Our customers build packaging and handling machines and need a compact permanent magnet servo motor with a holding brake for single positioning axes.
We will sell it with a hub fitted, to run on the drives they already have in their cabinets.

1. Torque: 2.7 Nm continuous at standstill, 1.4 Nm at 3,000 rpm, and 11.3 Nm for bursts of up to 0.4 s. Top speed is 7,000 rpm. Surroundings reach 40 °C, with no outside cooling.
2. The drive supplies three phases from a DC bus of up to 700 V, with 7.5 A continuous and 34 A peak (crest values). It also gives 24 V at up to 0.5 A for the brake.
3. Hold 2.2 Nm with the power off.
4. Report shaft position, and keep count of turns while the drive is off, for five years of off time in total.
5. Fit the machine's 82 mm square seat, its 50 H7 bore and four M6 screws on a 95 mm circle, driven from the motor's side. The shaft end is plain, 14 k6 by 30 mm.
6. Bear a 400 N belt pull at the middle of the shaft end, with 20,000 hours of bearing life at 3,000 rpm.
7. The hub must set at any angle, come off again, carry the peak torque and have a rubber buffer on its front.
8. At most 280 mm long behind the mounting face, 125 mm high from the flange's underside, and 5.5 kg.
9. Sealed to IP65.
10. Accept ready-made cables with plugs fitted: power 12.2 mm, feedback 8.8 mm. They leave toward the shaft or the rear, as ordered. A 100 N pull on either must not reach the contacts.
11. Earth all metal that can be touched at the cable connection.
12. Volume is 10,000 a year at a middle price. The maker is a motor builder. Casting dies and moulds are affordable; final assembly is by hand, with no soldering.

## Design

Stations are millimetres behind the mounting face.

**1. Loads that size the motor**

- The 400 N pull acts 15 mm ahead of the face. The bearings' centres are at stations 16.5 and 185, so the front one carries 400 × 200 / 168.5 = 475 N and the rear one 75 N.
- The 11.3 Nm peak passes through magnets, rotor sleeve, shaft and hub. Its reaction passes through stator, housing and flange.
- At 7,000 rpm a 7.7 g magnet pulls outward with 0.0077 × 733² × 0.0178 = 74 N.

**2. Direct drive, with strong magnets**

- A small motor with a 3:1 gearbox would have to run at 21,000 rpm to give 7,000, and would add backlash. I drive the shaft directly.
- Ferrite magnets give about a third of the flux of neodymium, so the 80 mm core would grow to about 240 mm. With the 163 mm around it, that breaks the 280 mm limit. I use neodymium.
- Six poles. Half a pole's flux in the 5 mm stator yoke gives 0.95 T × 17.5 / 2 / 5 = 1.7 T. Four poles would need about 7.5 mm of yoke, taken from 9 mm deep slots.
- Eighteen slots hold nine full-pitch coils of 28 turns, so each phase has 168 conductors. With a fundamental of about 1.0 T in the gap, the torque constant is 1.5 × 168 × 1.0 × 0.08 × 0.0205 = 0.41 Nm/A.
- Standstill torque then needs 6.6 A of the 7.5 A. The peak needs 28 A of the 34 A, and the rest is for saturation.
- At 7,000 rpm the winding generates about 350 V crest between leads, half the highest bus voltage.
- Four magnet rings, each turned 5° from the last, spread over the 20° slot pitch against cogging. An aramid band holds them. The running gap is 0.5 mm.

**3. Three housings on four long screws**

- One cast housing would need draft over the stator's 141 mm: at 1° that is 2.5 mm a side to turn away. An extruded 6063 length has none, and brings its screw passages with it.
- Flange and rear housing have bearing seats, ribs and pockets, so they are die-cast in A380.
- Four M4 tie screws, 153 mm long, clamp all three. The extrusion needs no threads. At 3 kN each, friction holds about 4 × 3,000 × 0.15 × 0.042 = 76 Nm.
- Steel inserts take the threads in the flange. Spigots centre the joints, and dowels only clock them.
- The corner channels leave 1.4 mm round a 10 mm M6 head.
- The core is 0.09 mm larger than its bore. At 80 K rise the aluminium outgrows it by 0.06 mm, and tolerances can take up the rest. Retaining compound then carries the torque, at only 0.02 MPa.

**4. The brake gap decides which bearing is fixed**

- The brake's released gap is only 0.2 mm. If the front bearing were fixed, the 162 mm of aluminium from there to the brake's seat would outgrow the steel and open it by 0.14 mm at 80 K. From the rear bearing, 21 mm away, the change is at most 0.02 mm.
- So the 6201 at the rear locates the shaft, and the 6203 in front slides under an 80 N wave spring.
- A picked shim sets the brake gap, and another limits the rear bearing's end play to 0.05 mm. This costs hand measuring on every motor.
- The permanent magnet brake is bought, rated 2.2 Nm, and draws 0.34 A. Its flat spring gives no backlash.
- Phase leads must pass the turning armature. A moulded guard keeps them off and leads them up to the box.

**5. Shaft and hub**

- The C45 shaft sees 6 Nm of bending where its 14 mm end meets the flange plane: 22 MPa, and 21 MPa of torsion at the peak. The ring groove ahead of the front bearing governs: 10.2 Nm on 16.2 mm is 24 MPa, or about 100 with its notch, against some 250 MPa fatigue strength: met.
- A separate steel sleeve carries the magnets, so the shaft need not be turned down from bar over 34 mm thick.
- A key would loosen under reversing torque. The slit 6061 hub clamps with one M5 screw: 0.15 × 6,000 N × 0.014 m = 12.6 Nm, without counting leverage.

**6. Position with the power off**

- A geared multiturn encoder needs no cell, but adds gears and a second set of sensors. I use a resolver with three pole pairs, matching the motor's, and a board that counts turns from a lithium cell.
- 1.2 Ah at 20 µA lasts 60,000 h, or 6.8 years.
- Three clamps let the resolver be turned to match the magnets.

**7. A box for cables that already have plugs**

- A closed gland fails: the ten-way feedback plug is wider than its 10 mm port. Instead, two rubber halves and two interlocking plates close round the cables.
- Inside, a toothed saddle grips both jackets and earths their screens. Its M3 screw at 0.8 Nm gives 1.3 kN, of which the power cable gets 0.6 kN. Friction at 0.3 on two sides holds about 360 N.
- Three headers of different families snap onto a moulded carrier, so no plug fits another's place.
- Lid, frame and carrier turn half round together. Slack under the carrier is meant to serve both positions.
- Machined joint faces stay unpainted, and serrated washers bond lid and outer entry plate.

**8. Making it at 10,000 a year**

- Die-cast: flange, rear housing, cover and box castings. Fits and sealing faces are machined; the two entry plates and the saddle are cast to size.
- Extruded, sawn and bored: stator housing, with all three seats cut in one chucking.
- Stamped: 160 laminations of 0.5 mm.
- Turned: shaft, sleeve, spacer, brass balance rings and hub.
- Moulded: carrier and guard in flame-retardant PA6-GF30.
- Bought: bearings, seal, brake, resolver, magnets, headers and cell.

**9. Assembly and service**

1. Wind and impregnate the stator; shrink the housing over it.
2. Build and balance the rotor; fit the front bearing and the brake's armature.
3. Fit rear bearing, shim and brake field in the rear housing. Press in the rotor, add the resolver and gauge the brake gap through the window.
4. Join flange, stator and rear housing, feeding the leads through the guard. Tighten the tie screws and press in the seal.
5. Align the resolver; fit board, cell and cover.
6. Fit earth lug, frame and carrier. Click the crimped leads into the headers, snap these on, then add saddle and lid.
7. Clamp the hub on.

The cell comes out with the rear cover, four screws.

**10. Check against the brief**

- Torque: the standstill current suffices by calculation. The peak's reserve for saturation is a guess, with 1.8 T in the teeth before any current: a field calculation must show 11.3 Nm at 34 A. Standstill copper loss is about 70 W at 6.6 A crest (3 × 1.05 Ω warm × 4.7²), and 90 W at the drive's full 7.5 A, so continuous torque at 40 °C is to be tested.
- 7,000 rpm: voltage suffices on a 700 V bus; balance with the hub on is to be tested.
- 700 V bus: missed on paper. The leads are rated 1,000 V, but the power header only 600 V. Its 13 A pins also see 24 A rms in bursts. Before release, header and mating cable plug must give way to a pair rated for at least 700 V DC and for these bursts. A larger pair may need a wider carrier and cable passage. The model still has the 600 V header.
- Brake: 2.2 Nm by rating and 0.34 A, within 0.5 A. Holding hot at the widest gap is to be tested; a miss needs a stronger brake.
- Position: the resolver's signal repeats three times a turn, so the board must also keep count of thirds; to be tested. Whether the drives supply its 8 V and read its data must be asked. Turn count: 6.8 years by calculation, against 5; self-discharge is to be tested. Such cells mostly stand 85 °C: the cover's heat must be worked out, and may need a hotter-rated cell.
- Machine interface: flange 82 mm square, pilot 50 j6, four 6.6 mm holes on 95 mm reached from behind, shaft end 14 k6 × 30 mm: met.
- Bearing life: with 9.5 kN capacity, (9,500 / 475)³ million turns is 44,000 h at 3,000 rpm. Met for fatigue; grease life is to be tested.
- Hub: any angle, removable, rubber-faced: met. Torque is 12.6 against 11.3 Nm, a thin margin to be tested.
- Length: 243 mm, or 251 mm over the entry screws with the cables to the rear, within 280 mm: met.
- Height 111.5 of 125 mm and mass 4.73 of 5.5 kg: met.
- IP65: to be tested, also with the lid turned.
- Cables: both directions are provided; lead slack and the 100 N pull are to be tested.
- Earthing: a metal path to every box casting but the inner entry plate: painted, without a serrated washer, it needs bare contact faces. Resistance is to be tested.
- Price: not costed; parts, dies and labour must be summed. No soldering in final assembly: met.

design.py (build123d, millimetres) builds the pieces and their assembly, and ends with product, the parts list, where each made piece names the folder of its shop programs. Its other words: bodies: what moves as one, the first standing still; joins: how the copies of a body hold; joints: a tree, each at 0 in the pose drawn; cables: drawn only; order: each copy with the way it comes from, and how far; show: about six seconds of the product at work; stands: false if it is held, hung or bolted down; mounted: what a wall, door or bench holds; in_place: wound, tied or threaded where it sits; yearly: how many are made in a year; spec: the ratings, loads, sizes and flows of such a product; drives: what moves each axis. Part 1 of 3:

FILE: design.py
"""Permanent magnet servo motor, 82 mm flange, with holding brake, multiturn resolver and terminal box.

Pieces on the motor's axis have z along it, toward the rear, and y up. A station is a distance behind the flange face.
"""
from math import cos, hypot, radians, sin, tan

from build123d import *


# Front flange
FLANGE, FLANGE_T, FLANGE_R, FLANGE_DRAFT = 82, 8, 7, 1
MARK_D, MARK_DEPTH, MARK_Y = 5.5, 0.2, 25  # two round flats on one edge
AXIS_Z = FLANGE / 2
MOUNT_PCD, MOUNT_HOLE = 95, 6.6  # four M6 screws of the machine
PILOT_D, PILOT_H = 50, 2.5  # centring pilot 50 j6
RECESS_D, RECESS_FLOOR = 41, 1
SEAL_D, SEAL_W = 28, 6  # rotary shaft seal 17 x 28 x 6, form AS of DIN 3760
SEAL_CONE_D, SEAL_CONE_ANGLE = 15, 25  # the shaft's lead-in for the lips
THROAT_D = 25  # shoulder behind the seal
SPRING_AT, FRONT_BEARING_AT = 8.5, 10.5
BEARING_HUB_D, BEARING_HUB_END = 46, 23
WELL_D, WELL_FLOOR, RIB_T, RIBS = 63.5, 3.5, 2.5, 6  # ribbed well round the bearing hub
LEAD_IN, CORE_DRAFT, CAST_R, SOFT_R = 0.5, 2.5, 1.5, 0.7

# Stator housing
BODY, BAND, CHANNEL_R, EDGE_R = 81, 54, 7, 1.5
JOINT_AT = 149
HOUSING_L = JOINT_AT - FLANGE_T
FRONT_SEAT_D, STATOR_SEAT_D, REAR_SEAT_D = 71, 72, 75
TIE_X, TIE_Y, TIE_HOLE, TIE_L = 36, 22.5, 4.5, 153
TIE_HEAD_D, TIE_HEAD_H = 7, 3.2
TIE_SHANK_D, TIE_THREAD_L, TIE_KEY, TIE_SOCKET = 3.55, 10, 3, 2
INSERT_D, INSERT_PITCH, INSERT_L, INSERT_HOLE, INSERT_DRILLED = 6.5, 0.8, 6, 6, 7.2  # steel threads for the tie screws
INSERT_SUNK = 0.2  # under the joint face, so that the screws draw the flange itself to the housing
DOWEL_D, DOWEL_L, DOWEL_HOLE, DOWEL_PRESS, DOWEL_PLAY = 5, 10, 6.5, 0.02, 0.2  # they only clock; the spigots centre
SPIGOT_L, SPIGOT_PLAY = 6, 0.04
CORD, GROOVE_W, GROOVE_DEPTH, GROOVE_LAND = 1.5, 2, 1.2, 2  # O-ring grooves

# Rear housing; heights are above the axis, lengths from the joint
COVER_AT, LENGTH = 233.5, 243
REAR_L, REAR_DRAFT = COVER_AT - JOINT_AT, 0.6
REAR_W, EAR_L, SIDE_BAND = 80.4, 6, 35
FLANK_FOOT, FLANK_TOP, FLANK_R = 34.5, 31.5, 3
PAD_W, PAD_L, PAD_R, PAD_Y = 51.6, 81.5, 3, 43
BRAKE_ROOM_D, REAR_ROOM_D, ROOM_DRAFT = 68.6, 67, 1.3  # the first at its mouth, the second at its floor
WALL_AT, WALL_T = 178, 4  # bearing wall
BRAKE_ROOM_L = WALL_AT - JOINT_AT + SPIGOT_L + 1
BRAKE_FACE_D = BRAKE_ROOM_D - 2 * BRAKE_ROOM_L * tan(radians(ROOM_DRAFT))
REAR_BEARING_AT, REAR_THROAT_D = 180, 27
RESOLVER_AT, RESOLVER_BOSS_D, RESOLVER_SEAT_L = 192.5, 44, 7
CLAMP_PCR, CLAMP_BOSS_D, CLAMP_ANGLES = 21.5, 7, (0, 120, 240)
BOARD_AT, POST_PCR, POST_D, POST_ANGLES = 216.5, 28.5, 6.5, (30, 150, 270)
BRAKE_PCR, BRAKE_ANGLES = 26.5, (75, 195, 315)
BRAKE_PIN_D, BRAKE_PIN_L, BRAKE_PIN_ANGLE = 4, 8, 225  # turns the brake's lead notch to the window
POCKET_END, POCKET_ARCH, POCKET_FLOOR = 33.5, 36.5, 31  # wiring pocket under the box
HOLLOW_W, HOLLOW_L, HOLLOW_AT, HOLLOW_ARCH = 46, 69, 191, 37.5  # cored out of the bottom band
FRONT_WINDOW, REAR_WINDOW = (0, 166, 31, 16, 6), (-7.5, 215, 15, 16, 3)  # x, station, width, length, corner
WINDOW_DEPTH = 17
M3_HOLE, M4_HOLE = 3.4, 4.5
M3_TAPPED, M4_TAPPED, COVER_TAPPED = 7, 9, 5.5

# Rear cover
COVER_T, COVER_INSET, COVER_SEAT_D = 4, 0.4, 70
DOME_D, DOME_DRAFT, DOME_R, DOME_WALL = 69.5, 4, 1, 2.5
GUSSET_R, GUSSET_T, GUSSET_ANGLES = 38.8, 1.8, (0, 60, 120, 160)  # each with its opposite
COVER_SCREW_X, COVER_SCREW_Y = 35.8, 13
COVER_ROOM_D, COVER_FLOOR = 62, LENGTH - COVER_AT - DOME_WALL
CELL_D, CELL_L, CELL_Z = 14.5, 25, -0.5  # half AA cell, IEC 14250
CELL_BOSS_Y, CELL_BOSS_D, SADDLE_X = 14, 6.5, 8
CLIP_L, CLIP_W, CLIP_R, CLIP_T = 34.5, 14, 2, 0.3
FOAM_W, FOAM_T, FOAM_SQUEEZE = 12, 4, 1.6  # the pad under the clip still presses a cell 1 mm thinner

# Terminal box: z up, y toward the rear, origin under its middle
BOX_AT, BOX_W, BOX_L, BOX_R, BOX_DRAFT = 192, 54, 83, 4, 2
FRAME_H, RIM_H, LID_H, LID_WALL = 5, 4, 22.5, 2.5
BOX_SCREW_X, BOX_SCREW_Y = 22.5, 37.5
HOOD_W, HOOD_REAR, HOOD_CHAMFER, HOOD_R = 48, 37.5, 9.5, 2.5
SCALLOP_X, SCALLOP_END, SCALLOP_R = 18.5, -32.5, 3.5
COLLAR_W, COLLAR_H, COLLAR_T, COLLAR_R, COLLAR_Y = 52, 27, 6, 4.5, -49.5
PORT_Z = LID_H - COLLAR_H / 2
OPEN_W, OPEN_L, OPEN_CHAMFER = 43, 70, 7.5  # opening of the lid
GASKET_T, GASKET_W, GASKET_GROOVE_W, GASKET_GROOVE_DEPTH = 2, 2.6, 3.9, 1.6
GASKET_INNER = (GASKET_GROOVE_W - GASKET_W) / 2
LEDGE_W, LEDGE_H, CARRIER_SCREW_X, LUG_D = 1.5, 3, 17.5, 7
EARTH_X, EARTH_Y, EARTH_Z, EARTH_BOSS_D, EARTH_SEAT_D = -16, -12, -3, 8, 8.5
LUG_T, LUG_REACH, LUG_ANGLE, LOCK_WASHER_T = 0.8, 10, 245, 0.5  # earth lug
SEAT_D, SEAT_DEPTH = 7.5, 0.3  # bare seats under the lid screws
GROMMET_W, GROMMET_H, GROMMET_R, GROMMET_SQUEEZE, GROMMET_GRIP, MEMBRANE = 35, 20, 5, 0.8, 0.4, 1
GROMMET_OVER = 0.3  # all round; the pocket's draft presses the halves together
GROMMET_POCKET, PASSAGE_W, PASSAGE_H = 5, 31, 14.5  # the passage at its narrow end
PLATE_T, PLATE_SCREW_X, PLATE_PLAY = 3, 21.5, 0.2
PORTS = ((-7.5, 14), (9.5, 10))  # place and diameter: power, feedback
GATE_W, SPLIT_Y = 29, -4
BRIDGE_W, BRIDGE_Y, BRIDGE_FOOT_W = 38, 7, 33

# Cable clamp inside the box; it grips the jackets and the screens folded back over them
CABLES = (12.2, 8.8)  # power and feedback; it takes 1 mm less or 0.8 more
CABLE_Z = FRAME_H + PORT_Z
BED_Y, BED_W, BED_T, BED_BOSS_D, DECK_END = -28.5, 31.4, 5.6, 7.6, -23.5
TOOTH_H, TOOTH_PITCH, SADDLE_TRAVEL = 0.5, 2.4, 1.5  # two teeth in each trough
SADDLE_H, SADDLE_SINK, SADDLE_SCREW_X, SADDLE_TAPPED = 7, 2.8, 1.9, 8.5  # to the screw's seat, and above it
SADDLE_T, SADDLE_R, SADDLE_COUNTERBORE = 10, 4, 6.5
BED_TOP = CABLE_Z - SADDLE_TRAVEL

# Terminal carrier; the headers lie on it with their mouths to the cables
CARRIER_T, CARRIER_PLAY, CARRIER_FRONT, HEADER_REAR = 2, 0.3, -24.5, 21.5
REST_T, REST_H, REST_Y, STOP_W, STOP_H = 1.2, 3.5, (5.5, 18, 20.8), 1.4, 1  # each header's stop lies between two rests
HOOK_T, HOOK_W, HOOK_PLAY, BARB, BARB_H, HOOK_WINDOW = 1.2, 3.6, 0.1, 0.45, 2, 2.4
DIVIDER_X, DIVIDER_Y, DIVIDER_L, DIVIDER_H = -2.6, -3.5, 29, 9  # underneath, between phase and signal leads
HEADERS = {  # x, columns, pitch, width, height, length, y of its hooks; two rows each
    "Power": (-11.5, 2, 4.2, 11.4, 11.4, 23.9, 9.1),  # X1, for a Mini-Fit Jr receptacle 39-01-2040
    "Brake": (0, 2, 3, 6.85, 6.85, 16.9, 14.4),  # X2, for a Micro-Fit 3.0 receptacle 43025-0400
    "Feedback": (12.3, 5, 2.5, 13.4, 6.5, 17, 9.1)}  # X3, for a Nano-Fit receptacle 105308-1210

# Stator: 18 slots, 9 full-pitch coils of 28 turns in star
CORE_AT, SHEETS, SHEET_T = 43, 160, 0.5
CORE_L = SHEETS * SHEET_T
CORE_BORE, SHRINK_FIT = 41.6, 0.09
SLOTS, POLES, TOOTH_W, SLOT_MOUTH, SLOT_TOP, SLOT_FLOOR, SLOT_R = 18, 6, 3.8, 2, 22, 31, 1
NOTCHES, NOTCH_D = 6, 2.4  # stacking grooves
LINER_T, LINER_CUFF, WEDGE_T, WEDGE_LAP = 0.25, 3, 0.3, 3  # the wedge is a channel whose legs lap inside the liner
RISER_L, RISER_W, RISER_NECK, END_TURN_H, END_TURN_W = 7, 5, 0.7, 9, 3.4
END_TURN_R = {"U": 24.5, "V": 28.45, "W": 32.4}  # one ring of end turns for each phase
PAPER_T, PAPER_PLAY, PAPER_OVER = 0.25, 0.02, 1.5  # folded under and up both sides of each ring
WINDING_END = CORE_AT + CORE_L + RISER_L + END_TURN_H

# Rotor
SHAFT_D, SHAFT_OUT, SHAFT_CHAMFER = 14, 30, 1  # plain shaft end 14 k6 x 30
CENTRE_D, CENTRE_THREAD, CENTRE_TAPPED, CENTRE_DRILLED = 8.5, 5, 12.5, 17  # centre hole DIN 332 DS M5
FRONT_BEARING = (17, 40, 12, 24.4)  # 6203: bore, outside, width, inner ring
REAR_BEARING = (12, 32, 10, 18.4)  # 6201
FRONT_BEARING_SEAT = FRONT_BEARING[1] + 0.02  # the outer ring slides here
REAR_BEARING_SEAT = REAR_BEARING[1] - 0.01  # K7
COLLAR_D, ROTOR_SEAT_D, ROTOR_PRESS = 24, 22, 0.04
SLEEVE_D, MAGNET_T, MAGNET_W, SEGMENTS, SKEW, BOND = 34, 3, 16.6, 4, 5, 0.03
ROTOR_D = SLEEVE_D + 2 * MAGNET_T
BAND_T, BALANCE_T = 0.3, 3
NECK_D, BRAKE_SEAT_D, BRAKE_NECK_D, BRAKE_PRESS, BEARING_PRESS = 20.5, 18, 16.5, 0.03, 0.01
TAIL_THREAD, TAIL_PITCH, TAIL_RELIEF_D, TAIL_RELIEF_W, SHAFT_END = 8, 0.75, 6.8, 2, 214.5
TAIL_CENTRE_D, STEP_CHAMFER = 3, 0.3
FRONT_RING, RING_T, RING_GROOVE_W = (16.2, 2.3), 1, 1.1  # DIN 471: groove, width
SPACER_BORE, SPACER_D = 9.6, 17  # leads the resolver nut's force to the rear inner ring
SPACER_L = RESOLVER_AT - REAR_BEARING_AT - REAR_BEARING[2]
WAVE_D, WAVE_BORE, WAVE_T, WAVES, WAVE_FREE, WAVE_PRESS = 39, 33, 0.5, 3, 3.2, 0.2

# Brake, drawn released
BRAKE_AT, BRAKE_D, BRAKE_FLANGE_D, BRAKE_FLANGE_T = 149, 52, 60, 4.2
BRAKE_HUB_D, BRAKE_HUB_L, BRAKE_DISC_D, BRAKE_DISC_T = 25, 9.5, 46, 3
BRAKE_SPRING_AT, BRAKE_SPRING_T, ARMATURE_T, BRAKE_GAP = 155, 0.4, 3.6, 0.2
POLE_AT = BRAKE_SPRING_AT + BRAKE_SPRING_T + ARMATURE_T + BRAKE_GAP
POLE_BORE, INNER_POLE_D, OUTER_POLE_BORE, BRAKE_MAGNET_T = 20, 31, 46, 3
BRAKE_FLANGE_AT = WALL_AT - BRAKE_FLANGE_T  # it lies flat on the wall, so that its screws don't bend it under the magnet
# The shim between the brake's spigot and the rear outer ring is picked from 0.1 to 0.35, to leave that ring 0 to 0.05 of end play.
BEARING_SHIM_BORE, BEARING_SHIM_T = 22, 0.2
POLE_L = BRAKE_FLANGE_AT - BRAKE_MAGNET_T - POLE_AT
BYPASS_T, BYPASS_GAP = 3.5, 0.2  # the outer pole's floor, and its gap round the inner pole
# The shim between shaft shoulder and rear inner ring sets the gap. It is picked from 0.1 to 0.5 before the rotor goes in:
# depth from the poles to the inner ring, less height from the armature to the shoulder, plus the gap.
SHIM_D, SHIM_T = 18, 0.3
LEAD_NOTCH_W, LEAD_NOTCH_L = 6, 3  # way for the coil's leads, ahead of that floor
GUARD_AT, GUARD_WALL, GUARD_CLEAR, GUARD_PLAY, GUARD_DRAFT = 151, 1.3, 1, 0.1, 0.6
GUARD_L = BRAKE_FLANGE_AT - GUARD_AT
GAUGE_SLOT_AT, GAUGE_SLOT_W = 158, 8  # lets a feeler gauge through the front window into the gap
TIP_NOTCH_W, TIP_NOTCH_L = 7, 1.5  # room for the tips of the brake screws
DUCT_R, DUCT_L, DUCT_WALL, DUCT_ANGLES = 33.5, 7, 1.2, (62, 80, 100, 118)  # walls of two lead ducts on the guard
LEAD_R, POWER_LEAD_D = 30.5, 2.6  # 1.5 mm2, 1000 V, class F; the leads run between guard and housing

# Resolver, size 15, and feedback board
RESOLVER_D, RESOLVER_BORE, RESOLVER_L = 36.83, 9.525, 16
RESOLVER_SEAT = RESOLVER_D + 0.03
RESOLVER_BODY_D, RESOLVER_ROTOR_D, RESOLVER_HUB_D, RESOLVER_GAP = 33.5, 20, 13, 0.3
CLEAT_D, CLEAT_T, CLEAT_STEP, CLEAT_HEEL = 8.5, 3, 1, 2
BOARD_D, BOARD_T, BOARD_FLAT, BOARD_HOLE = 65, 1.6, 24, 3.2
BOARD_SLOT = (-11, -11.5, 13, 5)  # x, y, length, width: the resolver's plug passes through
SOCKETS = {"Feedback": (-7.5, 19.5, 10), "Resolver": (-11, -19.5, 6), "Cell": (18, -15, 2)}  # x, y, ways; JST GH
SOCKET_PITCH, SOCKET_W, SOCKET_H, PLUG_H, PLUG_GRIP = 1.25, 4.25, 4.05, 5.7, 0.04

# Clamp hub with its buffer ring; z toward the shaft's end, the slit along x
HUB_D, HUB_GAP, HUB_L, HUB_CHAMFER = 48, 5, 15.5, 1.2
HUB_BOSS_D, HUB_BOSS_L, HUB_PLAY = 30.5, 2.8, 0.02
SLIT_W, CROSS_SLIT_AT, HUB_ANGLE = 1, 10.5, 129
HUB_SCREW_R, HUB_SCREW_SEAT, HUB_SCREW_HOLE, HUB_COUNTERBORE = 17, 7, 5.5, 9
BUFFER_D, BUFFER_FACE_D, BUFFER_LAND = 43.5, 39.5, 1.2

LABEL_L, LABEL_H, LABEL_T, LABEL_AT = 70, 36, 0.1, 80

UP = (Align.CENTER, Align.CENTER, Align.MIN)
DOWN = (Align.CENTER, Align.CENTER, Align.MAX)
SIGNS = ((1, 1), (-1, 1), (-1, -1), (1, -1))
TIES = [(sx * TIE_X, sy * TIE_Y) for sx, sy in SIGNS]
CHAMBERS = TIES + [(y, x) for x, y in TIES]  # of the extrusion; the tie screws run in four of them
DOWEL = (TIE_Y, -TIE_X)
BOX_SCREWS = [(sx * BOX_SCREW_X, sy * BOX_SCREW_Y) for sx, sy in SIGNS]
CARRIER_SCREWS = [(-CARRIER_SCREW_X, 0), (CARRIER_SCREW_X, 0)]
PLATE_SCREWS = [(-PLATE_SCREW_X, 0), (PLATE_SCREW_X, 0)]
CELL_SCREWS = [(0, -CELL_BOSS_Y), (0, CELL_BOSS_Y)]
COVER_SCREWS = [(COVER_SCREW_X, COVER_SCREW_Y), (-COVER_SCREW_Y, COVER_SCREW_X),
                (-COVER_SCREW_X, -COVER_SCREW_Y), (COVER_SCREW_Y, -COVER_SCREW_X)]
CLIP_Z = CELL_Z - CELL_D / 2 - FOAM_T + FOAM_SQUEEZE
MARKS = [(-MARK_Y, FLANGE_T / 2), (MARK_Y, FLANGE_T / 2)]
MARK_X = FLANGE / 2 - FLANGE_T / 2 * tan(radians(FLANGE_DRAFT)) - MARK_DEPTH
PAD = Plane(origin=(0, PAD_Y, BOX_AT - JOINT_AT), x_dir=(-1, 0, 0), z_dir=(0, 1, 0))  # the box's axes on the rear housing
COLLAR = Plane(origin=(0, COLLAR_Y, PORT_Z), x_dir=(1, 0, 0), z_dir=(0, -1, 0))  # the entry plates' axes on the lid
SHAFT_STEPS = [  # diameter, and the station at which it ends
    (SHAFT_D, 0),
    (FRONT_BEARING[0] + BEARING_PRESS, FRONT_BEARING_AT + FRONT_BEARING[2]),
    (COLLAR_D, CORE_AT - BALANCE_T),
    (ROTOR_SEAT_D + ROTOR_PRESS, CORE_AT + CORE_L + BALANCE_T + 1),
    (NECK_D, BRAKE_AT),
    (BRAKE_SEAT_D + BRAKE_PRESS, BRAKE_AT + BRAKE_HUB_L),
    (BRAKE_NECK_D, REAR_BEARING_AT - SHIM_T),
    (REAR_BEARING[0] + BEARING_PRESS, REAR_BEARING_AT + REAR_BEARING[2] - LEAD_IN),
    (RESOLVER_BORE - BEARING_PRESS, RESOLVER_AT + RESOLVER_L - TAIL_RELIEF_W),
    (TAIL_THREAD, SHAFT_END)]
SHAFT_GROOVES = [  # diameter, station, width
    (FRONT_RING[0], FRONT_BEARING_AT - RING_GROOVE_W, RING_GROOVE_W),
    (TAIL_RELIEF_D, RESOLVER_AT + RESOLVER_L - TAIL_RELIEF_W, TAIL_RELIEF_W)]


def polar(radius, angle):
    return radius * cos(radians(angle)), radius * sin(radians(angle))


CLAMPS = [polar(CLAMP_PCR, a) for a in CLAMP_ANGLES]
POSTS = [polar(POST_PCR, a) for a in POST_ANGLES]
BRAKE_SCREWS = [polar(BRAKE_PCR, a) for a in BRAKE_ANGLES]
BRAKE_PIN = polar(BRAKE_PCR, BRAKE_PIN_ANGLE)
MOUNTS = [polar(MOUNT_PCD / 2, 45 + 90 * k) for k in range(4)]


# ---------------------------------------------------------------- sketches

def half_section(points):
    """A section to revolve about z, from (diameter, z) points."""
    with BuildSketch(Plane.XZ) as section:
        with BuildLine():
            Polyline([(d / 2, z) for d, z in points], close=True)
        make_face()
    return section.sketch


def ring_section(bore, outside, start, end, chamfer=0):
    c = chamfer
    corners = [(bore, start + c), (bore + 2 * c, start), (outside - 2 * c, start), (outside, start + c),
               (outside, end - c), (outside - 2 * c, end), (bore + 2 * c, end), (bore, end - c)]
    return half_section(corners if c else corners[::2])


def cored_ring(inside, outside, floor, depth, angle):
    """The section of a ring-shaped hollow in a casting: drafted toward +z, and rounded at its floor."""
    flare = 2 * depth * tan(radians(angle))
    with BuildSketch(Plane.XZ) as section:
        Polygon((inside / 2, floor), (outside / 2, floor), ((outside + flare) / 2, floor + depth), ((inside - flare) / 2, floor + depth), align=None)
        fillet(section.vertices().group_by(Axis.Y)[0], CAST_R)
    return section.sketch


def spigot_cut(seat_d, root, way):
    """What is turned off round a spigot that enters a seat: its fit, O-ring groove and lead-in."""
    d, groove, clear = seat_d - SPIGOT_PLAY, seat_d - 2 * GROOVE_DEPTH, seat_d + 6
    points = [(d, 0), (d, GROOVE_LAND), (groove, GROOVE_LAND), (groove, GROOVE_LAND + GROOVE_W), (d, GROOVE_LAND + GROOVE_W),
              (d, SPIGOT_L - LEAD_IN), (d - 2 * LEAD_IN, SPIGOT_L), (clear, SPIGOT_L), (clear, 0)]
    return half_section([(dia, root + way * z) for dia, z in points])


def disc(d, plane=Plane.XY, places=((0, 0),)):
    with BuildSketch(plane) as sketch:
        with Locations(*places):
            Circle(d / 2)
    return sketch.sketch


def rounded(width, height, radius, plane=Plane.XY):
    with BuildSketch(plane) as sketch:
        RectangleRounded(width, height, radius)
    return sketch.sketch


def body_outline():
    """The stator housing's square, with a channel at each corner for the mounting screws."""
    with BuildSketch() as outline:
        Rectangle(BODY, BAND)
        Rectangle(BAND, BODY)
        fillet([v for v in outline.vertices() if max(abs(v.X), abs(v.Y)) < BAND / 2 + 1], CHANNEL_R)
        fillet([v for v in outline.vertices() if max(abs(v.X), abs(v.Y)) > BODY / 2 - 1], EDGE_R)
    return outline.sketch


def rear_outline(inset=0):
    """The rear housing's outline: narrow side bands, and flanks that slope to the top and bottom bands."""
    top = (BAND - BODY + REAR_W) / 2
    quarter = [(REAR_W / 2, SIDE_BAND / 2), (FLANK_FOOT, SIDE_BAND / 2), (top, FLANK_TOP), (top, REAR_W / 2)]
    with BuildSketch() as outline:
        Polygon(*[(sx * x, sy * y) for sx, sy in SIGNS for x, y in quarter[::sx * sy]], align=None)
        fillet([v for v in outline.vertices() if max(abs(v.X), abs(v.Y)) < REAR_W / 2 - 1], FLANK_R)
        fillet([v for v in outline.vertices() if max(abs(v.X), abs(v.Y)) > REAR_W / 2 - 0.1], EDGE_R)
        if inset:
            offset(amount=-inset)
    return outline.sketch


def opening_corners(grow=0):
    """The eight corners of the lid's opening, grown or shrunk all round."""
    x, y, cut = OPEN_W / 2 + grow, OPEN_L / 2 + grow, OPEN_CHAMFER + grow * (2 - 2 ** 0.5)
    return [(sx * u, sy * v) for sx, sy in SIGNS for u, v in [(x, y - cut), (x - cut, y)][::sx * sy]]


def opening_radius(grow=0):
    return BOX_R + grow


def opening(grow=0, plane=Plane.XY):
    with BuildSketch(plane) as sketch:
        Polygon(*opening_corners(grow), align=None)
        fillet(sketch.vertices(), opening_radius(grow))
    return sketch.sketch


def slot_half_width(x, inset=0):
    """Half the width of a stator slot at a distance x from the axis; the teeth have parallel flanks."""
    half_pitch = radians(180 / SLOTS)
    return x * tan(half_pitch) - (TOOTH_W / 2 + inset) / cos(half_pitch)


def slot_corners(top, inset=0):
    floor = SLOT_FLOOR - inset
    return [(top, -slot_half_width(top, inset)), (floor, -slot_half_width(floor, inset)),
            (floor, slot_half_width(floor, inset)), (top, slot_half_width(top, inset))]


def slot_room(top, inset=0, plane=Plane.XY):
    with BuildSketch(plane) as sketch:
        Polygon(*slot_corners(top, inset), align=None)
        fillet(sketch.vertices().group_by(Axis.X)[-1], SLOT_R - inset)
    return sketch.sketch


# ---------------------------------------------------------------- housing

def flange_casting(stock=0):
    with BuildPart() as casting:
        plate = rounded(FLANGE, FLANGE, FLANGE_R, Plane.XY.offset(-stock))
        extrude(plate, FLANGE_T + stock, taper=FLANGE_DRAFT)
        fillet(casting.edges().group_by(Axis.Z)[-1], SOFT_R)
        if stock:
            extrude(casting.faces().sort_by(Axis.Z)[-1], stock)
        extrude(disc(PILOT_D + 3 * stock), -PILOT_H - stock, taper=CORE_DRAFT * bool(stock))
        extrude(disc(FRONT_SEAT_D + 3 * stock, Plane.XY.offset(FLANGE_T)), SPIGOT_L + stock, taper=CORE_DRAFT * bool(stock))
        hub_l = BEARING_HUB_END - WELL_FLOOR
        hub_foot = BEARING_HUB_D + 2 * hub_l * tan(radians(CORE_DRAFT))
        extrude(disc(hub_foot + 2, Plane.XY.offset(WELL_FLOOR)), hub_l + stock)
        with BuildPart(mode=Mode.SUBTRACT):
            revolve(cored_ring(hub_foot, WELL_D, WELL_FLOOR, hub_l + 1, CORE_DRAFT), Axis.Z)
            for k in range(RIBS):
                with BuildSketch(Plane.XY.offset(WELL_FLOOR).rotated((0, 0, 360 / RIBS * k))):
                    Rectangle(FRONT_SEAT_D / 2, RIB_T, align=(Align.MIN, Align.CENTER))
                extrude(amount=FLANGE_T, taper=CORE_DRAFT, mode=Mode.SUBTRACT)
    return casting.part


def make_front_flange():
    seat = FRONT_BEARING_SEAT
    with BuildPart() as flange:
        add(flange_casting())
        revolve(half_section([
            (0, -PILOT_H), (RECESS_D + 2 * LEAD_IN, -PILOT_H), (RECESS_D, LEAD_IN - PILOT_H), (RECESS_D, RECESS_FLOOR),
            (SEAL_D + 2 * LEAD_IN, RECESS_FLOOR), (SEAL_D, RECESS_FLOOR + LEAD_IN), (SEAL_D, RECESS_FLOOR + SEAL_W),
            (THROAT_D, RECESS_FLOOR + SEAL_W), (THROAT_D, SPRING_AT), (seat, SPRING_AT), (seat, BEARING_HUB_END - LEAD_IN),
            (seat + 2 * LEAD_IN, BEARING_HUB_END), (0, BEARING_HUB_END)]), Axis.Z, mode=Mode.SUBTRACT)
        revolve(half_section([(PILOT_D - 2 * LEAD_IN, -PILOT_H), (PILOT_D, -PILOT_H), (PILOT_D, LEAD_IN - PILOT_H)]),
                Axis.Z, mode=Mode.SUBTRACT)
        revolve(spigot_cut(FRONT_SEAT_D, FLANGE_T, 1), Axis.Z, mode=Mode.SUBTRACT)
        joint = Plane.XY.offset(FLANGE_T)
        extrude(disc(MOUNT_HOLE, joint, MOUNTS), -FLANGE_T, mode=Mode.SUBTRACT)
        extrude(disc(INSERT_HOLE, joint, TIES), -INSERT_DRILLED, mode=Mode.SUBTRACT)
        extrude(disc(MARK_D, Plane.YZ.offset(MARK_X), MARKS), 1, mode=Mode.SUBTRACT)
        extrude(disc(DOWEL_D - DOWEL_PRESS, joint, [DOWEL]), -DOWEL_L / 2, mode=Mode.SUBTRACT)
        extrude(disc(DOWEL_D - 0.2, joint, [DOWEL]), -DOWEL_HOLE, mode=Mode.SUBTRACT)
    return flange.part


def make_tie_screw():
    """Cold-headed, with a rolled M4 thread at its tip."""
    thread_end = TIE_THREAD_L - TIE_L
    with BuildPart() as screw:
        revolve(half_section([
            (0, -TIE_L), (4 - 2 * LEAD_IN, -TIE_L), (4, LEAD_IN - TIE_L), (4, thread_end), (TIE_SHANK_D, thread_end), (TIE_SHANK_D, 0), (TIE_HEAD_D, 0),
            (TIE_HEAD_D, TIE_HEAD_H - LEAD_IN), (TIE_HEAD_D - 2 * LEAD_IN, TIE_HEAD_H), (0, TIE_HEAD_H)]), Axis.Z)
        with BuildSketch(Plane.XY.offset(TIE_HEAD_H)):
            RegularPolygon(TIE_KEY / 2, 6, major_radius=False)
        extrude(amount=-TIE_SOCKET, mode=Mode.SUBTRACT)
    return screw.part


def make_stator_housing():
    shoulder, step = CORE_AT - FLANGE_T, HOUSING_L - SPIGOT_L - 1
    with BuildPart() as housing:
        extrude(body_outline(), HOUSING_L)
        extrude(disc(TIE_HOLE, places=CHAMBERS), HOUSING_L, mode=Mode.SUBTRACT)
        revolve(half_section([
            (0, 0), (FRONT_SEAT_D + 2 * LEAD_IN, 0), (FRONT_SEAT_D, 2 * LEAD_IN), (FRONT_SEAT_D, shoulder),
            (STATOR_SEAT_D, shoulder), (STATOR_SEAT_D, step - 2 * LEAD_IN), (STATOR_SEAT_D + 2 * LEAD_IN, step), (REAR_SEAT_D, step),
            (REAR_SEAT_D, HOUSING_L - 2 * LEAD_IN), (REAR_SEAT_D + 2 * LEAD_IN, HOUSING_L), (0, HOUSING_L)]), Axis.Z, mode=Mode.SUBTRACT)
        for z, way in ((0, 1), (HOUSING_L, -1)):
            extrude(disc(DOWEL_D + DOWEL_PLAY, Plane.XY.offset(z), [DOWEL]), way * DOWEL_HOLE, mode=Mode.SUBTRACT)
    return housing.part


def band_pocket(outline, arch):
    """A pocket in the top or bottom band, from its outline at the pad's height; its floor follows the round rooms inside."""
    with BuildPart() as pocket:
        extrude(outline, POCKET_FLOOR - PAD_Y - 1, taper=BOX_DRAFT)
        fillet(pocket.edges().sort_by(lambda e: abs(e.center().Y))[:len(outline.edges())], SOFT_R)
        Cylinder(arch, REAR_L, align=UP, mode=Mode.SUBTRACT)
    return pocket.part


def bottom_pocket():
    below = Plane(origin=(0, -PAD_Y - 1, HOLLOW_AT - JOINT_AT), x_dir=(1, 0, 0), z_dir=(0, -1, 0))
    return band_pocket(rounded(HOLLOW_W, HOLLOW_L, PAD_R, below), HOLLOW_ARCH)


def wiring_pocket():
    """The pocket under the box, round three screw bosses, and its two windows into the housing."""
    with BuildSketch(PAD.offset(1)) as outline:
        add(opening())
        with Locations((0, POCKET_END)):
            Rectangle(OPEN_W, OPEN_L, align=(Align.CENTER, Align.MIN), mode=Mode.SUBTRACT)
    with BuildPart() as pocket:
        add(band_pocket(outline.sketch, POCKET_ARCH))
        for x, y, top, d in [(x, y, 1, LUG_D) for x, y in CARRIER_SCREWS] + [(EARTH_X, EARTH_Y, EARTH_Z + SEAT_DEPTH, EARTH_BOSS_D)]:
            height = top + PAD_Y - POCKET_FLOOR
            with BuildSketch(PAD.offset(top - height)):
                with Locations((x + (d if x > 0 else -d) / 2, y)):
                    SlotCenterToCenter(d, d + 2 * height * tan(radians(BOX_DRAFT)))
            extrude(amount=height, taper=BOX_DRAFT, mode=Mode.SUBTRACT)
        for x, station, width, length, corner in (FRONT_WINDOW, REAR_WINDOW):
            with BuildSketch(PAD):
                with Locations((-x, station - BOX_AT)):
                    RectangleRounded(width, length, corner)
            extrude(amount=-WINDOW_DEPTH, taper=BOX_DRAFT)
    return pocket.part


def brake_room(stock=0):
    with BuildPart() as room:
        mouth, floor = -SPIGOT_L - 1, WALL_AT - JOINT_AT - stock
        revolve(half_section([(0, mouth), (BRAKE_ROOM_D, mouth), (BRAKE_FACE_D + 2 * stock * tan(radians(ROOM_DRAFT)), floor), (0, floor)]), Axis.Z)
    return room.part


def rear_room():
    """The room behind the bearing wall, round the resolver's boss, its clamp bosses and the board's posts."""
    wall = Plane.XY.offset(WALL_AT + WALL_T - JOINT_AT)
    boss_l = RESOLVER_AT + RESOLVER_SEAT_L - WALL_AT - WALL_T
    post_l, depth = BOARD_AT - WALL_AT - WALL_T, COVER_AT - WALL_AT - WALL_T + 2
    with BuildPart() as room:
        revolve(cored_ring(RESOLVER_BOSS_D, REAR_ROOM_D, wall.origin.Z, depth, ROOM_DRAFT), Axis.Z)
        extrude(disc(RESOLVER_BOSS_D, wall.offset(boss_l)), depth - boss_l)
        extrude(disc(CLAMP_BOSS_D + 1, wall, CLAMPS), boss_l, taper=ROOM_DRAFT, mode=Mode.SUBTRACT)
        for angle in POST_ANGLES:
            with BuildSketch(wall):
                with Locations(polar(POST_PCR + POST_D / 2, angle)):
                    SlotCenterToCenter(POST_D, POST_D + 1.5, rotation=angle)
            extrude(amount=post_l, taper=ROOM_DRAFT, mode=Mode.SUBTRACT)
    return room.part


def rear_casting(stock=0):
    with BuildPart() as casting:
        extrude(rear_outline(), REAR_L + stock, taper=REAR_DRAFT)
        extrude(body_outline(), EAR_L, taper=REAR_DRAFT)
        if stock:
            extrude(body_outline(), -stock)
        extrude(disc(REAR_SEAT_D + 3 * stock), -SPIGOT_L - stock, taper=CORE_DRAFT * bool(stock))
        pad = rounded(PAD_W, PAD_L, PAD_R, PAD.offset(POCKET_ARCH - PAD_Y))
        extrude(pad, PAD_Y - POCKET_ARCH + stock, taper=BOX_DRAFT)
        add(brake_room(stock), mode=Mode.SUBTRACT)
        add(rear_room(), mode=Mode.SUBTRACT)
        add(wiring_pocket(), mode=Mode.SUBTRACT)
        add(bottom_pocket(), mode=Mode.SUBTRACT)
    return casting.part


def make_rear_housing():
    wall, seat_end = WALL_AT - JOINT_AT, REAR_BEARING_AT + REAR_BEARING[2] - JOINT_AT
    resolver, boss_end = RESOLVER_AT - JOINT_AT, RESOLVER_AT + RESOLVER_SEAT_L - JOINT_AT
    seat, resolver_seat = REAR_BEARING_SEAT, RESOLVER_SEAT
    with BuildPart() as housing:
        add(rear_casting())
        revolve(spigot_cut(REAR_SEAT_D, 0, -1), Axis.Z, mode=Mode.SUBTRACT)
        with Locations((0, 0, -SPIGOT_L)):
            Cone(BRAKE_ROOM_D / 2 + LEAD_IN, BRAKE_ROOM_D / 2 - LEAD_IN, 2 * LEAD_IN, align=UP, mode=Mode.SUBTRACT)  # the leads pass this edge
        revolve(half_section([
            (0, wall), (seat + 2 * LEAD_IN, wall), (seat, wall + LEAD_IN), (seat, seat_end), (REAR_THROAT_D, seat_end),
            (REAR_THROAT_D, resolver), (resolver_seat, resolver), (resolver_seat, boss_end - LEAD_IN),
            (resolver_seat + 2 * LEAD_IN, boss_end), (0, boss_end)]), Axis.Z, mode=Mode.SUBTRACT)
        revolve(half_section([
            (0, REAR_L - SPIGOT_L - 1), (COVER_SEAT_D, REAR_L - SPIGOT_L - 1), (COVER_SEAT_D, REAR_L - 2 * LEAD_IN),
            (COVER_SEAT_D + 2 * LEAD_IN, REAR_L), (0, REAR_L)]), Axis.Z, mode=Mode.SUBTRACT)
        extrude(disc(TIE_HOLE, places=TIES), EAR_L, mode=Mode.SUBTRACT)
        extrude(disc(DOWEL_D - DOWEL_PRESS, places=[DOWEL]), DOWEL_L / 2, mode=Mode.SUBTRACT)
        extrude(disc(DOWEL_D - 0.2, places=[DOWEL]), DOWEL_HOLE, mode=Mode.SUBTRACT)
        extrude(disc(M3_HOLE, Plane.XY.offset(wall), BRAKE_SCREWS), WALL_T, mode=Mode.SUBTRACT)
        extrude(disc(BRAKE_PIN_D - DOWEL_PRESS, Plane.XY.offset(wall), [BRAKE_PIN]), WALL_T, mode=Mode.SUBTRACT)
        for plane, places, depth in ((Plane.XY.offset(boss_end), CLAMPS, M3_TAPPED), (Plane.XY.offset(BOARD_AT - JOINT_AT), POSTS, M3_TAPPED),
                                     (Plane.XY.offset(REAR_L), COVER_SCREWS, COVER_TAPPED), (PAD, CARRIER_SCREWS, M3_TAPPED)):
            extrude(disc(3, plane, places), -depth, mode=Mode.SUBTRACT)
            extrude(disc(2.5, plane, places), -depth - 1, mode=Mode.SUBTRACT)
        earth = (PAD.offset(EARTH_Z), [(EARTH_X, EARTH_Y)])
        extrude(disc(EARTH_SEAT_D, *earth), -EARTH_Z, mode=Mode.SUBTRACT)
        for holes in ((PAD, BOX_SCREWS), earth):
            extrude(disc(4, *holes), -M4_TAPPED, mode=Mode.SUBTRACT)
            extrude(disc(3.3, *holes), -M4_TAPPED - 1.2, mode=Mode.SUBTRACT)
    return housing.part


def cover_hollow():
    with BuildPart() as room:
        extrude(disc(COVER_ROOM_D, Plane.XY.offset(-SPIGOT_L - 1)), COVER_FLOOR + SPIGOT_L + 1, taper=CORE_DRAFT)
        fillet(room.edges().group_by(Axis.Z)[-1], EDGE_R)
    return room.part


def cell_cradle():
    """Two saddles and two end stops for the cell, and the bosses for its clip."""
    floor = Plane.XY.offset(COVER_FLOOR)
    with BuildPart() as cradle:
        with BuildSketch(floor):
            with Locations((-SADDLE_X, 0), (SADDLE_X, 0)):
                Rectangle(RIB_T, CELL_D)
        extrude(amount=CELL_Z + 2.5 - COVER_FLOOR, taper=CORE_DRAFT)
        with Locations((0, 0, CELL_Z)):
            Cylinder(CELL_D / 2, CELL_L, rotation=(0, 90, 0), mode=Mode.SUBTRACT)
        with BuildSketch(floor):
            with Locations(*[(way * (CELL_L / 2 + RIB_T / 2 + 0.3), 0) for way in (-1, 1)]):
                Rectangle(RIB_T, CELL_D / 2)
        extrude(amount=CELL_Z + 2.5 - COVER_FLOOR, taper=CORE_DRAFT)
        extrude(disc(CELL_BOSS_D + 1, floor, CELL_SCREWS), CLIP_Z - COVER_FLOOR, taper=CORE_DRAFT)
    return cradle.part


def cover_casting(stock=0):
    dome_h = LENGTH - COVER_AT - COVER_T
    with BuildPart() as casting:
        extrude(disc(DOME_D, Plane.XY.offset(COVER_T)), dome_h, taper=DOME_DRAFT)
        fillet(casting.edges().group_by(Axis.Z)[-1], DOME_R)
        with BuildPart() as gussets:
            for angle in GUSSET_ANGLES:
                with BuildSketch(Plane.XY.offset(COVER_T).rotated((0, 0, angle))):
                    Rectangle(2 * GUSSET_R + 2, GUSSET_T)
                extrude(amount=dome_h, taper=CORE_DRAFT)
            with Locations((0, 0, COVER_T)):
                Cone(GUSSET_R, DOME_D / 2 - DOME_R, dome_h - 0.3, align=UP, mode=Mode.INTERSECT)
        with BuildPart() as plate:
            extrude(rear_outline(COVER_INSET), COVER_T, taper=BOX_DRAFT)
            fillet(plate.edges().group_by(Axis.Z)[-1], SOFT_R)
        if stock:
            extrude(rear_outline(COVER_INSET), -stock)
        extrude(disc(COVER_SEAT_D + 3 * stock), -SPIGOT_L, taper=CORE_DRAFT * bool(stock))
        add(cover_hollow(), mode=Mode.SUBTRACT)
        add(cell_cradle())
    return casting.part


def make_rear_cover():
    with BuildPart() as cover:
        add(cover_casting())
        revolve(spigot_cut(COVER_SEAT_D, 0, -1), Axis.Z, mode=Mode.SUBTRACT)
        extrude(disc(M3_HOLE, places=COVER_SCREWS), COVER_T, mode=Mode.SUBTRACT)
        bosses = Plane.XY.offset(CLIP_Z)
        extrude(disc(3, bosses, CELL_SCREWS), M3_TAPPED, mode=Mode.SUBTRACT)
        extrude(disc(2.5, bosses, CELL_SCREWS), M3_TAPPED + 1, mode=Mode.SUBTRACT)
    return cover.part


def make_cell_clip():
    with BuildPart() as clip:
        with BuildSketch():
            RectangleRounded(CLIP_W, CLIP_L, CLIP_R)
            with Locations(*CELL_SCREWS):
                Circle(M3_HOLE / 2, mode=Mode.SUBTRACT)
        extrude(amount=CLIP_T)
    return clip.part


def make_cell_pad():
    with BuildPart() as pad:
        extrude(rounded(CLIP_W, FOAM_W, CLIP_R), FOAM_T)
    return pad.part


# ---------------------------------------------------------------- terminal box

def troughs(z):
    """The two cables' ways through the clamp, at the height z, with two teeth round each."""
    with BuildPart() as ways:
        for (x, _), d in zip(PORTS, CABLES):
            root = d + 2 * TOOTH_H
            teeth = [(dia, tooth * TOOTH_PITCH / 2 + step) for tooth in (-1, 1) for dia, step in ((root, -0.7), (d, -0.2), (d, 0.2), (root, 0.7))]
            with BuildSketch(Plane(origin=(x, BED_Y, z), x_dir=(1, 0, 0), z_dir=(0, 0, 1))):
                Polygon(*[(dia / 2, y) for dia, y in [(0, -BED_T), (root, -BED_T), *teeth, (root, BED_T), (0, BED_T)]], align=None)
            revolve(axis=Axis((x, BED_Y, z), (0, 1, 0)))
    return ways.part


def jaw_outline(z):
    with BuildSketch(Plane.XY.offset(z)) as outline:
        with Locations((0, BED_Y)):
            RectangleRounded(BED_W, BED_T, CAST_R + LEAD_IN)
        with Locations((SADDLE_SCREW_X, BED_Y)):
            Circle(BED_BOSS_D / 2)
    return outline.sketch


def frame_rebates(stock=0):
    """The seats of the upper gasket and of the carrier."""
    top = Plane.XY.offset(FRAME_H + stock)
    with BuildPart() as rebates:
        extrude(opening(GASKET_GROOVE_W, top), -GASKET_GROOVE_DEPTH - stock)
        extrude(opening(0, top), LEDGE_H - FRAME_H - stock)
    return rebates.part

def frame_casting(stock=0):
    with BuildPart() as frame:
        extrude(rounded(BOX_W, BOX_L, BOX_R, Plane.XY.offset(FRAME_H + stock)), -FRAME_H - 2 * stock, taper=BOX_DRAFT)
        add(frame_rebates(stock), mode=Mode.SUBTRACT)
        with BuildSketch(Plane.XY.offset(-stock)):
            add(opening(-LEDGE_W))
            with Locations((0, DECK_END)):
                Rectangle(OPEN_W, OPEN_L, align=(Align.CENTER, Align.MAX), mode=Mode.SUBTRACT)
            with Locations(*[(x + (LUG_D if x > 0 else -LUG_D) / 2, y) for x, y in CARRIER_SCREWS]):
                SlotCenterToCenter(LUG_D, LUG_D, mode=Mode.SUBTRACT)
        extrude(amount=LEDGE_H + stock, mode=Mode.SUBTRACT)
        with BuildSketch(Plane.XY.offset(-stock)):
            add(opening(GASKET_GROOVE_W))
            add(opening(), mode=Mode.SUBTRACT)
        extrude(amount=GASKET_GROOVE_DEPTH + stock, mode=Mode.SUBTRACT)
        extrude(jaw_outline(LEDGE_H), BED_TOP - LEDGE_H, taper=BOX_DRAFT)
        add(troughs(CABLE_Z), mode=Mode.SUBTRACT)
        extrude(disc(M4_HOLE, Plane.XY.offset(FRAME_H + stock), BOX_SCREWS), -FRAME_H - 2 * stock, taper=-BOX_DRAFT, mode=Mode.SUBTRACT)
        extrude(disc(M3_HOLE, Plane.XY.offset(-stock), CARRIER_SCREWS), LEDGE_H + stock, mode=Mode.SUBTRACT)
    return frame.part


def make_box_frame():
    """Its machined faces stay bare and carry the earth from the housing to the lid and the cable clamp."""
    bed, screw = Plane.XY.offset(BED_TOP), [(SADDLE_SCREW_X, BED_Y)]
    with BuildPart() as frame:
        add(frame_casting())
        extrude(disc(3, bed, screw), -SADDLE_TAPPED, mode=Mode.SUBTRACT)
        extrude(disc(2.5, bed, screw), -SADDLE_TAPPED - 1.5, mode=Mode.SUBTRACT)
    return frame.part


def make_cable_saddle():
    """Drawn shut on its bed. The cables lift it by SADDLE_TRAVEL, and its one screw shares the force between them."""
    foot, screw = Plane.XY.offset(BED_TOP), [(SADDLE_SCREW_X, BED_Y)]
    with BuildPart() as saddle:
        with BuildSketch(foot):
            with Locations((0, BED_Y)):
                RectangleRounded(BED_W, SADDLE_T, SADDLE_R)
        extrude(amount=SADDLE_H + SADDLE_SINK, taper=BOX_DRAFT)
        extrude(disc(SADDLE_COUNTERBORE, foot.offset(SADDLE_H), screw), SADDLE_SINK, taper=-CORE_DRAFT, mode=Mode.SUBTRACT)
        add(troughs(BED_TOP), mode=Mode.SUBTRACT)
        extrude(disc(M3_HOLE + LEAD_IN, foot, screw), SADDLE_H, taper=BOX_DRAFT, mode=Mode.SUBTRACT)
    return saddle.part


def make_box_gasket():
    with BuildPart() as gasket:
        extrude(opening(GASKET_INNER + GASKET_W), GASKET_T)
        extrude(opening(GASKET_INNER), GASKET_T, mode=Mode.SUBTRACT)
    return gasket.part


def lid_room(stock=0):
    with BuildPart() as room:
        extrude(opening(), LID_H - LID_WALL, taper=BOX_DRAFT)
        fillet(room.edges().group_by(Axis.Z)[-1], EDGE_R)
        if stock:
            extrude(opening(), -stock)
    return room.part


def cable_way(stock=0):
    """The grommet's pocket in the collar, and the passage from it into the lid."""
    passage_l = -COLLAR_Y - OPEN_L / 2 + 4
    with BuildPart() as way:
        for width, height, depth, angle in ((GROMMET_W, GROMMET_H, GROMMET_POCKET, CORE_DRAFT + 1), (PASSAGE_W, PASSAGE_H, passage_l, BOX_DRAFT)):
            flare = (depth + stock) * tan(radians(angle))
            extrude(rounded(width + 2 * flare, height + 2 * flare, GROMMET_R + flare, COLLAR.offset(stock)), -depth - stock, taper=angle)
    return way.part


def lid_casting(stock=0):
    back, stub = COLLAR_Y + COLLAR_T, COLLAR_W / 2 - COLLAR_R
    side = [(stub, back - 4), (stub, back - 0.2), (SCALLOP_X, back + 1.5), (SCALLOP_X, SCALLOP_END),
            (HOOD_W / 2, SCALLOP_END + 1.5), (HOOD_W / 2, HOOD_REAR - HOOD_CHAMFER), (HOOD_W / 2 - HOOD_CHAMFER, HOOD_REAR)]
    with BuildPart() as lid:
        with BuildSketch(Plane.XY.offset(RIM_H)) as hood:
            Polygon(*side, *[(-x, y) for x, y in reversed(side)], align=None)
            fillet(hood.vertices().filter_by_position(Axis.Y, 0, BOX_L), HOOD_R + 1.5)
            fillet([v for v in hood.vertices() if abs(abs(v.X) - SCALLOP_X) < 0.01 and v.Y < 0], SCALLOP_R)
            fillet(hood.vertices().filter_by_position(Axis.Y, SCALLOP_END + 1.4, SCALLOP_END + 1.6), HOOD_R + 0.8)
        extrude(amount=LID_H - RIM_H)
        draft(lid.faces().filter_by(Plane.XY, reverse=True), Plane.XY.offset(RIM_H), BOX_DRAFT)
        fillet(lid.edges().group_by(Axis.Z)[-1].filter_by(lambda e: e.center().Y > back + 2), HOOD_R)
        with BuildPart() as rim:
            with BuildSketch():
                RectangleRounded(BOX_W, BOX_L, BOX_R)
                with Locations((0, back - 1)):
                    Rectangle(COLLAR_W - 2, 1.5 * COLLAR_T)
            extrude(amount=RIM_H, taper=BOX_DRAFT)
            fillet(rim.edges().group_by(Axis.Z)[-1], SOFT_R)
        fillet(lid.faces().filter_by(Plane.XY).sort_by(Axis.Z)[1].inner_wires()[0].edges(), SOFT_R)  # the hood's foot
        if stock:
            extrude(rounded(BOX_W, BOX_L, BOX_R), -stock)
        with BuildPart() as collar:
            extrude(rounded(COLLAR_W + 0.4, COLLAR_H, COLLAR_R, COLLAR.offset(stock)), -COLLAR_T - stock - 0.3)
            fillet(collar.edges().group_by(Axis.Y)[-1], 2 * SOFT_R)
            with BuildPart(mode=Mode.INTERSECT):
                with BuildSketch():
                    with Locations((0, COLLAR_Y + COLLAR_T / 2 - 1)):
                        Rectangle(COLLAR_W + 0.3, COLLAR_T + 2.4)
                extrude(amount=LID_H + 1, taper=1, both=True)
        add(lid_room(stock), mode=Mode.SUBTRACT)
        add(cable_way(stock), mode=Mode.SUBTRACT)
    return lid.part


def make_box_lid():
    """With frame and carrier it also fits turned half round, with its ports to the rear."""
    with BuildPart() as lid:
        add(lid_casting())
        extrude(disc(M4_HOLE, places=BOX_SCREWS), RIM_H, mode=Mode.SUBTRACT)
        extrude(disc(SEAT_D, Plane.XY.offset(RIM_H - SEAT_DEPTH), BOX_SCREWS), LID_H, mode=Mode.SUBTRACT)
        extrude(disc(4, COLLAR, PLATE_SCREWS), -COLLAR_T - 2, mode=Mode.SUBTRACT)
    return lid.part


def ports(grow=0):
    with BuildSketch() as sketch:
        for x, d in PORTS:
            with Locations((x, 0)):
                Circle(d / 2 + grow)
    return sketch.sketch


def bridge(grow=0):
    """The block on the entry plate's back that reaches down between the clamp piece's arms."""
    side = [(BRIDGE_FOOT_W / 2 + grow, SPLIT_Y - grow), (BRIDGE_FOOT_W / 2 + grow, BRIDGE_Y - 3 - grow),
            (BRIDGE_W / 2 + grow, BRIDGE_Y - grow), (BRIDGE_W / 2 + grow, COLLAR_H)]
    with BuildSketch() as sketch:
        Polygon(*side, *[(-x, y) for x, y in reversed(side)], align=None)
    return sketch.sketch


def gateway():
    """What the entry plate leaves open: the ports, and the slot under them for the clamp piece's tongue."""
    with BuildSketch() as sketch:
        add(ports())
        with Locations((0, SPLIT_Y)):
            Rectangle(GATE_W, COLLAR_H, align=(Align.CENTER, Align.MAX))
        for x, d in PORTS:
            with Locations((x, 0)):
                Rectangle(d / 2, -SPLIT_Y, align=(Align.MAX if x < 0 else Align.MIN, Align.MAX))
    return sketch.sketch


def make_entry_plate():
    with BuildPart() as plate:
        with BuildSketch(Plane.XY.offset(PLATE_T)):
            RectangleRounded(COLLAR_W, COLLAR_H, COLLAR_R)
            add(gateway(), mode=Mode.SUBTRACT)
            with Locations(*PLATE_SCREWS):
                Circle(M4_HOLE / 2, mode=Mode.SUBTRACT)
        extrude(amount=PLATE_T)
        fillet(plate.faces().sort_by(Axis.Z)[-1].outer_wire().edges(), SOFT_R)
        with BuildSketch():
            RectangleRounded(COLLAR_W, COLLAR_H, COLLAR_R)
            add(bridge(), mode=Mode.INTERSECT)
            add(gateway(), mode=Mode.SUBTRACT)
        extrude(amount=PLATE_T)
    return plate.part


def make_clamp_piece():
    with BuildPart() as piece:
        with BuildSketch():
            RectangleRounded(COLLAR_W, COLLAR_H, COLLAR_R)
            add(bridge(PLATE_PLAY), mode=Mode.SUBTRACT)
            add(ports(), mode=Mode.SUBTRACT)
            with Locations(*PLATE_SCREWS):
                Circle(M4_HOLE / 2, mode=Mode.SUBTRACT)
        extrude(amount=PLATE_T)
        with BuildSketch(Plane.XY.offset(PLATE_T)):
            with Locations((0, -COLLAR_H / 2)):
                Rectangle(GATE_W - 2 * PLATE_PLAY, COLLAR_H / 2 + SPLIT_Y - PLATE_PLAY, align=(Align.CENTER, Align.MIN))
            add(ports(), mode=Mode.SUBTRACT)
        extrude(amount=PLATE_T)
        fillet(piece.edges().group_by(Axis.Z)[-1], SOFT_R / 2)
    return piece.part


def make_grommet():
    """One of two like halves, which are laid round ready-made cables. Its membranes seal the ports until they are cut out."""
    half = (GROMMET_POCKET + GROMMET_SQUEEZE) / 2
    with BuildPart() as grommet:
        extrude(rounded(GROMMET_W + 2 * GROMMET_OVER, GROMMET_H + 2 * GROMMET_OVER, GROMMET_R + GROMMET_OVER), half)
        for (x, _), d in zip(PORTS, CABLES):
            extrude(disc(d - GROMMET_GRIP, Plane.XY.offset(MEMBRANE / 2), [(x, 0)]), half, mode=Mode.SUBTRACT)
        split(bisect_by=Plane.ZX)
        mirror(about=Plane.XY)
    return grommet.part


def hook_planes():
    """One plane for each snap hook, on its inner face at the carrier's underside; x points away from the header."""
    return [(Plane(origin=(x + side * (width / 2 + HOOK_PLAY), y, 0), x_dir=(side, 0, 0), z_dir=(0, 0, 1)), CARRIER_T + REST_H + height + 0.05)
            for x, _, _, width, height, _, y in HEADERS.values() for side in (-1, 1)]


def hook_windows():
    """The room under each barb, open downward through the carrier."""
    with BuildPart() as windows:
        for plane, height in hook_planes():
            with BuildSketch(plane):
                with Locations((0.2, 0)):
                    Rectangle(HOOK_WINDOW, HOOK_W + 0.6, align=(Align.MAX, Align.CENTER))
            with BuildSketch(plane.offset(height)):
                Rectangle(HOOK_WINDOW - 1, HOOK_W, align=(Align.MAX, Align.CENTER))
            loft()
    return windows.part


def hook(height):
    """Along z from the carrier's underside; the barb's ramp is at 30 degrees."""
    catch = -BARB - HOOK_PLAY
    with BuildPart() as part:
        with BuildSketch(Plane.XZ):
            Polygon((0, 0), (HOOK_T + 0.3, 0), (HOOK_T, height + BARB_H), (catch + (BARB_H - 0.4) * tan(radians(30)), height + BARB_H),
                    (catch, height + 0.4), (catch, height), (0, height), align=None)
        extrude(amount=HOOK_W, both=True)
        with BuildSketch(Plane.YZ):
            Trapezoid(HOOK_W + 0.2, height + BARB_H, 89, align=(Align.CENTER, Align.MIN))
        extrude(amount=HOOK_W, both=True, mode=Mode.INTERSECT)
    return part.part


def make_terminal_carrier():
    width = OPEN_W - 2 * CARRIER_PLAY
    with BuildPart() as carrier:
        with BuildSketch():
            with Locations((0, CARRIER_FRONT)):
                RectangleRounded(width, HEADER_REAR + LEAD_IN - CARRIER_FRONT, EDGE_R, align=(Align.CENTER, Align.MIN))
            with Locations(*CARRIER_SCREWS):
                Circle(M3_HOLE / 2, mode=Mode.SUBTRACT)
        extrude(amount=CARRIER_T)
        with BuildSketch(Plane.XY.offset(CARRIER_T)):
            with Locations(*[(0, y) for y in REST_Y]):
                Rectangle(width - 2 * EDGE_R, REST_T)
        extrude(amount=REST_H, taper=1)
        for plane, height in hook_planes():
            add(plane.location * hook(height))
        add(hook_windows(), mode=Mode.SUBTRACT)
        with BuildSketch():
            with Locations((DIVIDER_X, DIVIDER_Y)):
                Rectangle(REST_T + 0.2, DIVIDER_L)
        extrude(amount=-DIVIDER_H, taper=1)
    return carrier.part


def header_ways(name):
    """(x, z) of a header's ways about the middle of its underside: the lower row first."""
    _, columns, pitch, _, height, _, _ = HEADERS[name]
    return [((i - (columns - 1) / 2) * pitch, height / 2 + row * pitch / 2) for row in (-1, 1) for i in range(columns)]


def header(name):
    """A plug housing with its crimped pins, rear face at y = 0. The mate's latch clicks over the catch on top."""
    _, _, pitch, width, height, length, _ = HEADERS[name]
    mouth, depth = Plane.XZ.offset(length), 0.4 * length
    with BuildPart() as part:
        Box(width, length, height, align=(Align.CENTER, Align.MAX, Align.MIN))
        with Locations((0, sum(REST_Y[1:]) / 2 - HEADER_REAR)):
            Box(width, STOP_W, STOP_H, align=DOWN)
        with BuildSketch(Plane.YZ):
            Polygon((1 - length, height), (4 - length, height), (4 - length, height + pitch / 3), align=None)
        extrude(amount=pitch / 3, both=True)
        with BuildSketch(mouth):
            with Locations(*header_ways(name)):
                Rectangle(0.88 * pitch, 0.88 * pitch)
        extrude(amount=-depth, mode=Mode.SUBTRACT)
        extrude(disc(pitch / 4, mouth.offset(-depth), header_ways(name)), 0.7 * depth)
    return part.part


def make_insert():
    with BuildPart() as insert:
        revolve(ring_section(4, INSERT_D, -INSERT_L, 0, STEP_CHAMFER), Axis.Z)
    return insert.part


def make_earth_lug():
    with BuildPart() as lug:
        with BuildSketch():
            Circle(EARTH_BOSS_D / 2)
            Rectangle(LUG_REACH, 3.4, align=(Align.MAX, Align.CENTER))
            Circle(2.15, mode=Mode.SUBTRACT)
        extrude(amount=LUG_T)
        with Locations((2.2 - LUG_REACH, 0, LUG_T / 2)):
            Cylinder(1.7, 4.4, rotation=(0, 90, 0))
    return lug.part


# ---------------------------------------------------------------- stator

def make_stator_lamination():
    with BuildPart() as sheet:
        with BuildSketch():
            Circle((STATOR_SEAT_D + SHRINK_FIT) / 2)
            Circle(CORE_BORE / 2, mode=Mode.SUBTRACT)
            with PolarLocations(0, SLOTS):
                add(slot_room(SLOT_TOP), mode=Mode.SUBTRACT)
            with PolarLocations(SLOT_TOP, SLOTS):
                Rectangle(4, SLOT_MOUTH, mode=Mode.SUBTRACT)
            with PolarLocations(STATOR_SEAT_D / 2, NOTCHES, 180 / SLOTS):
                Circle(NOTCH_D / 2, mode=Mode.SUBTRACT)
        extrude(amount=SHEET_T)
    return sheet.part


def make_slot_liner():
    with BuildPart() as liner:
        extrude(slot_room(SLOT_TOP, 0.02), CORE_L + 2 * LINER_CUFF)
        extrude(slot_room(SLOT_TOP - 1, LINER_T), CORE_L + 2 * LINER_CUFF, mode=Mode.SUBTRACT)
    return liner.part


def wedge_section():
    with BuildSketch() as section:
        add(slot_room(SLOT_TOP, LINER_T))
        add(slot_room(SLOT_TOP + WEDGE_T, LINER_T + WEDGE_T), mode=Mode.SUBTRACT)
        Rectangle(SLOT_TOP + WEDGE_LAP, SLOT_FLOOR, align=(Align.MIN, Align.CENTER), mode=Mode.INTERSECT)
    return section.sketch


def make_slot_wedge():
    with BuildPart() as wedge:
        extrude(wedge_section(), CORE_L + 2 * LINER_CUFF)
    return wedge.part


def riser_neck(phase, grow=0):
    """Where a coil's side enters its ring of end turns."""
    with BuildSketch() as neck:
        with Locations((END_TURN_R[phase] - 0.1, 0)):
            Rectangle(END_TURN_W - 0.5 + grow, RISER_W + grow)
    return neck.sketch
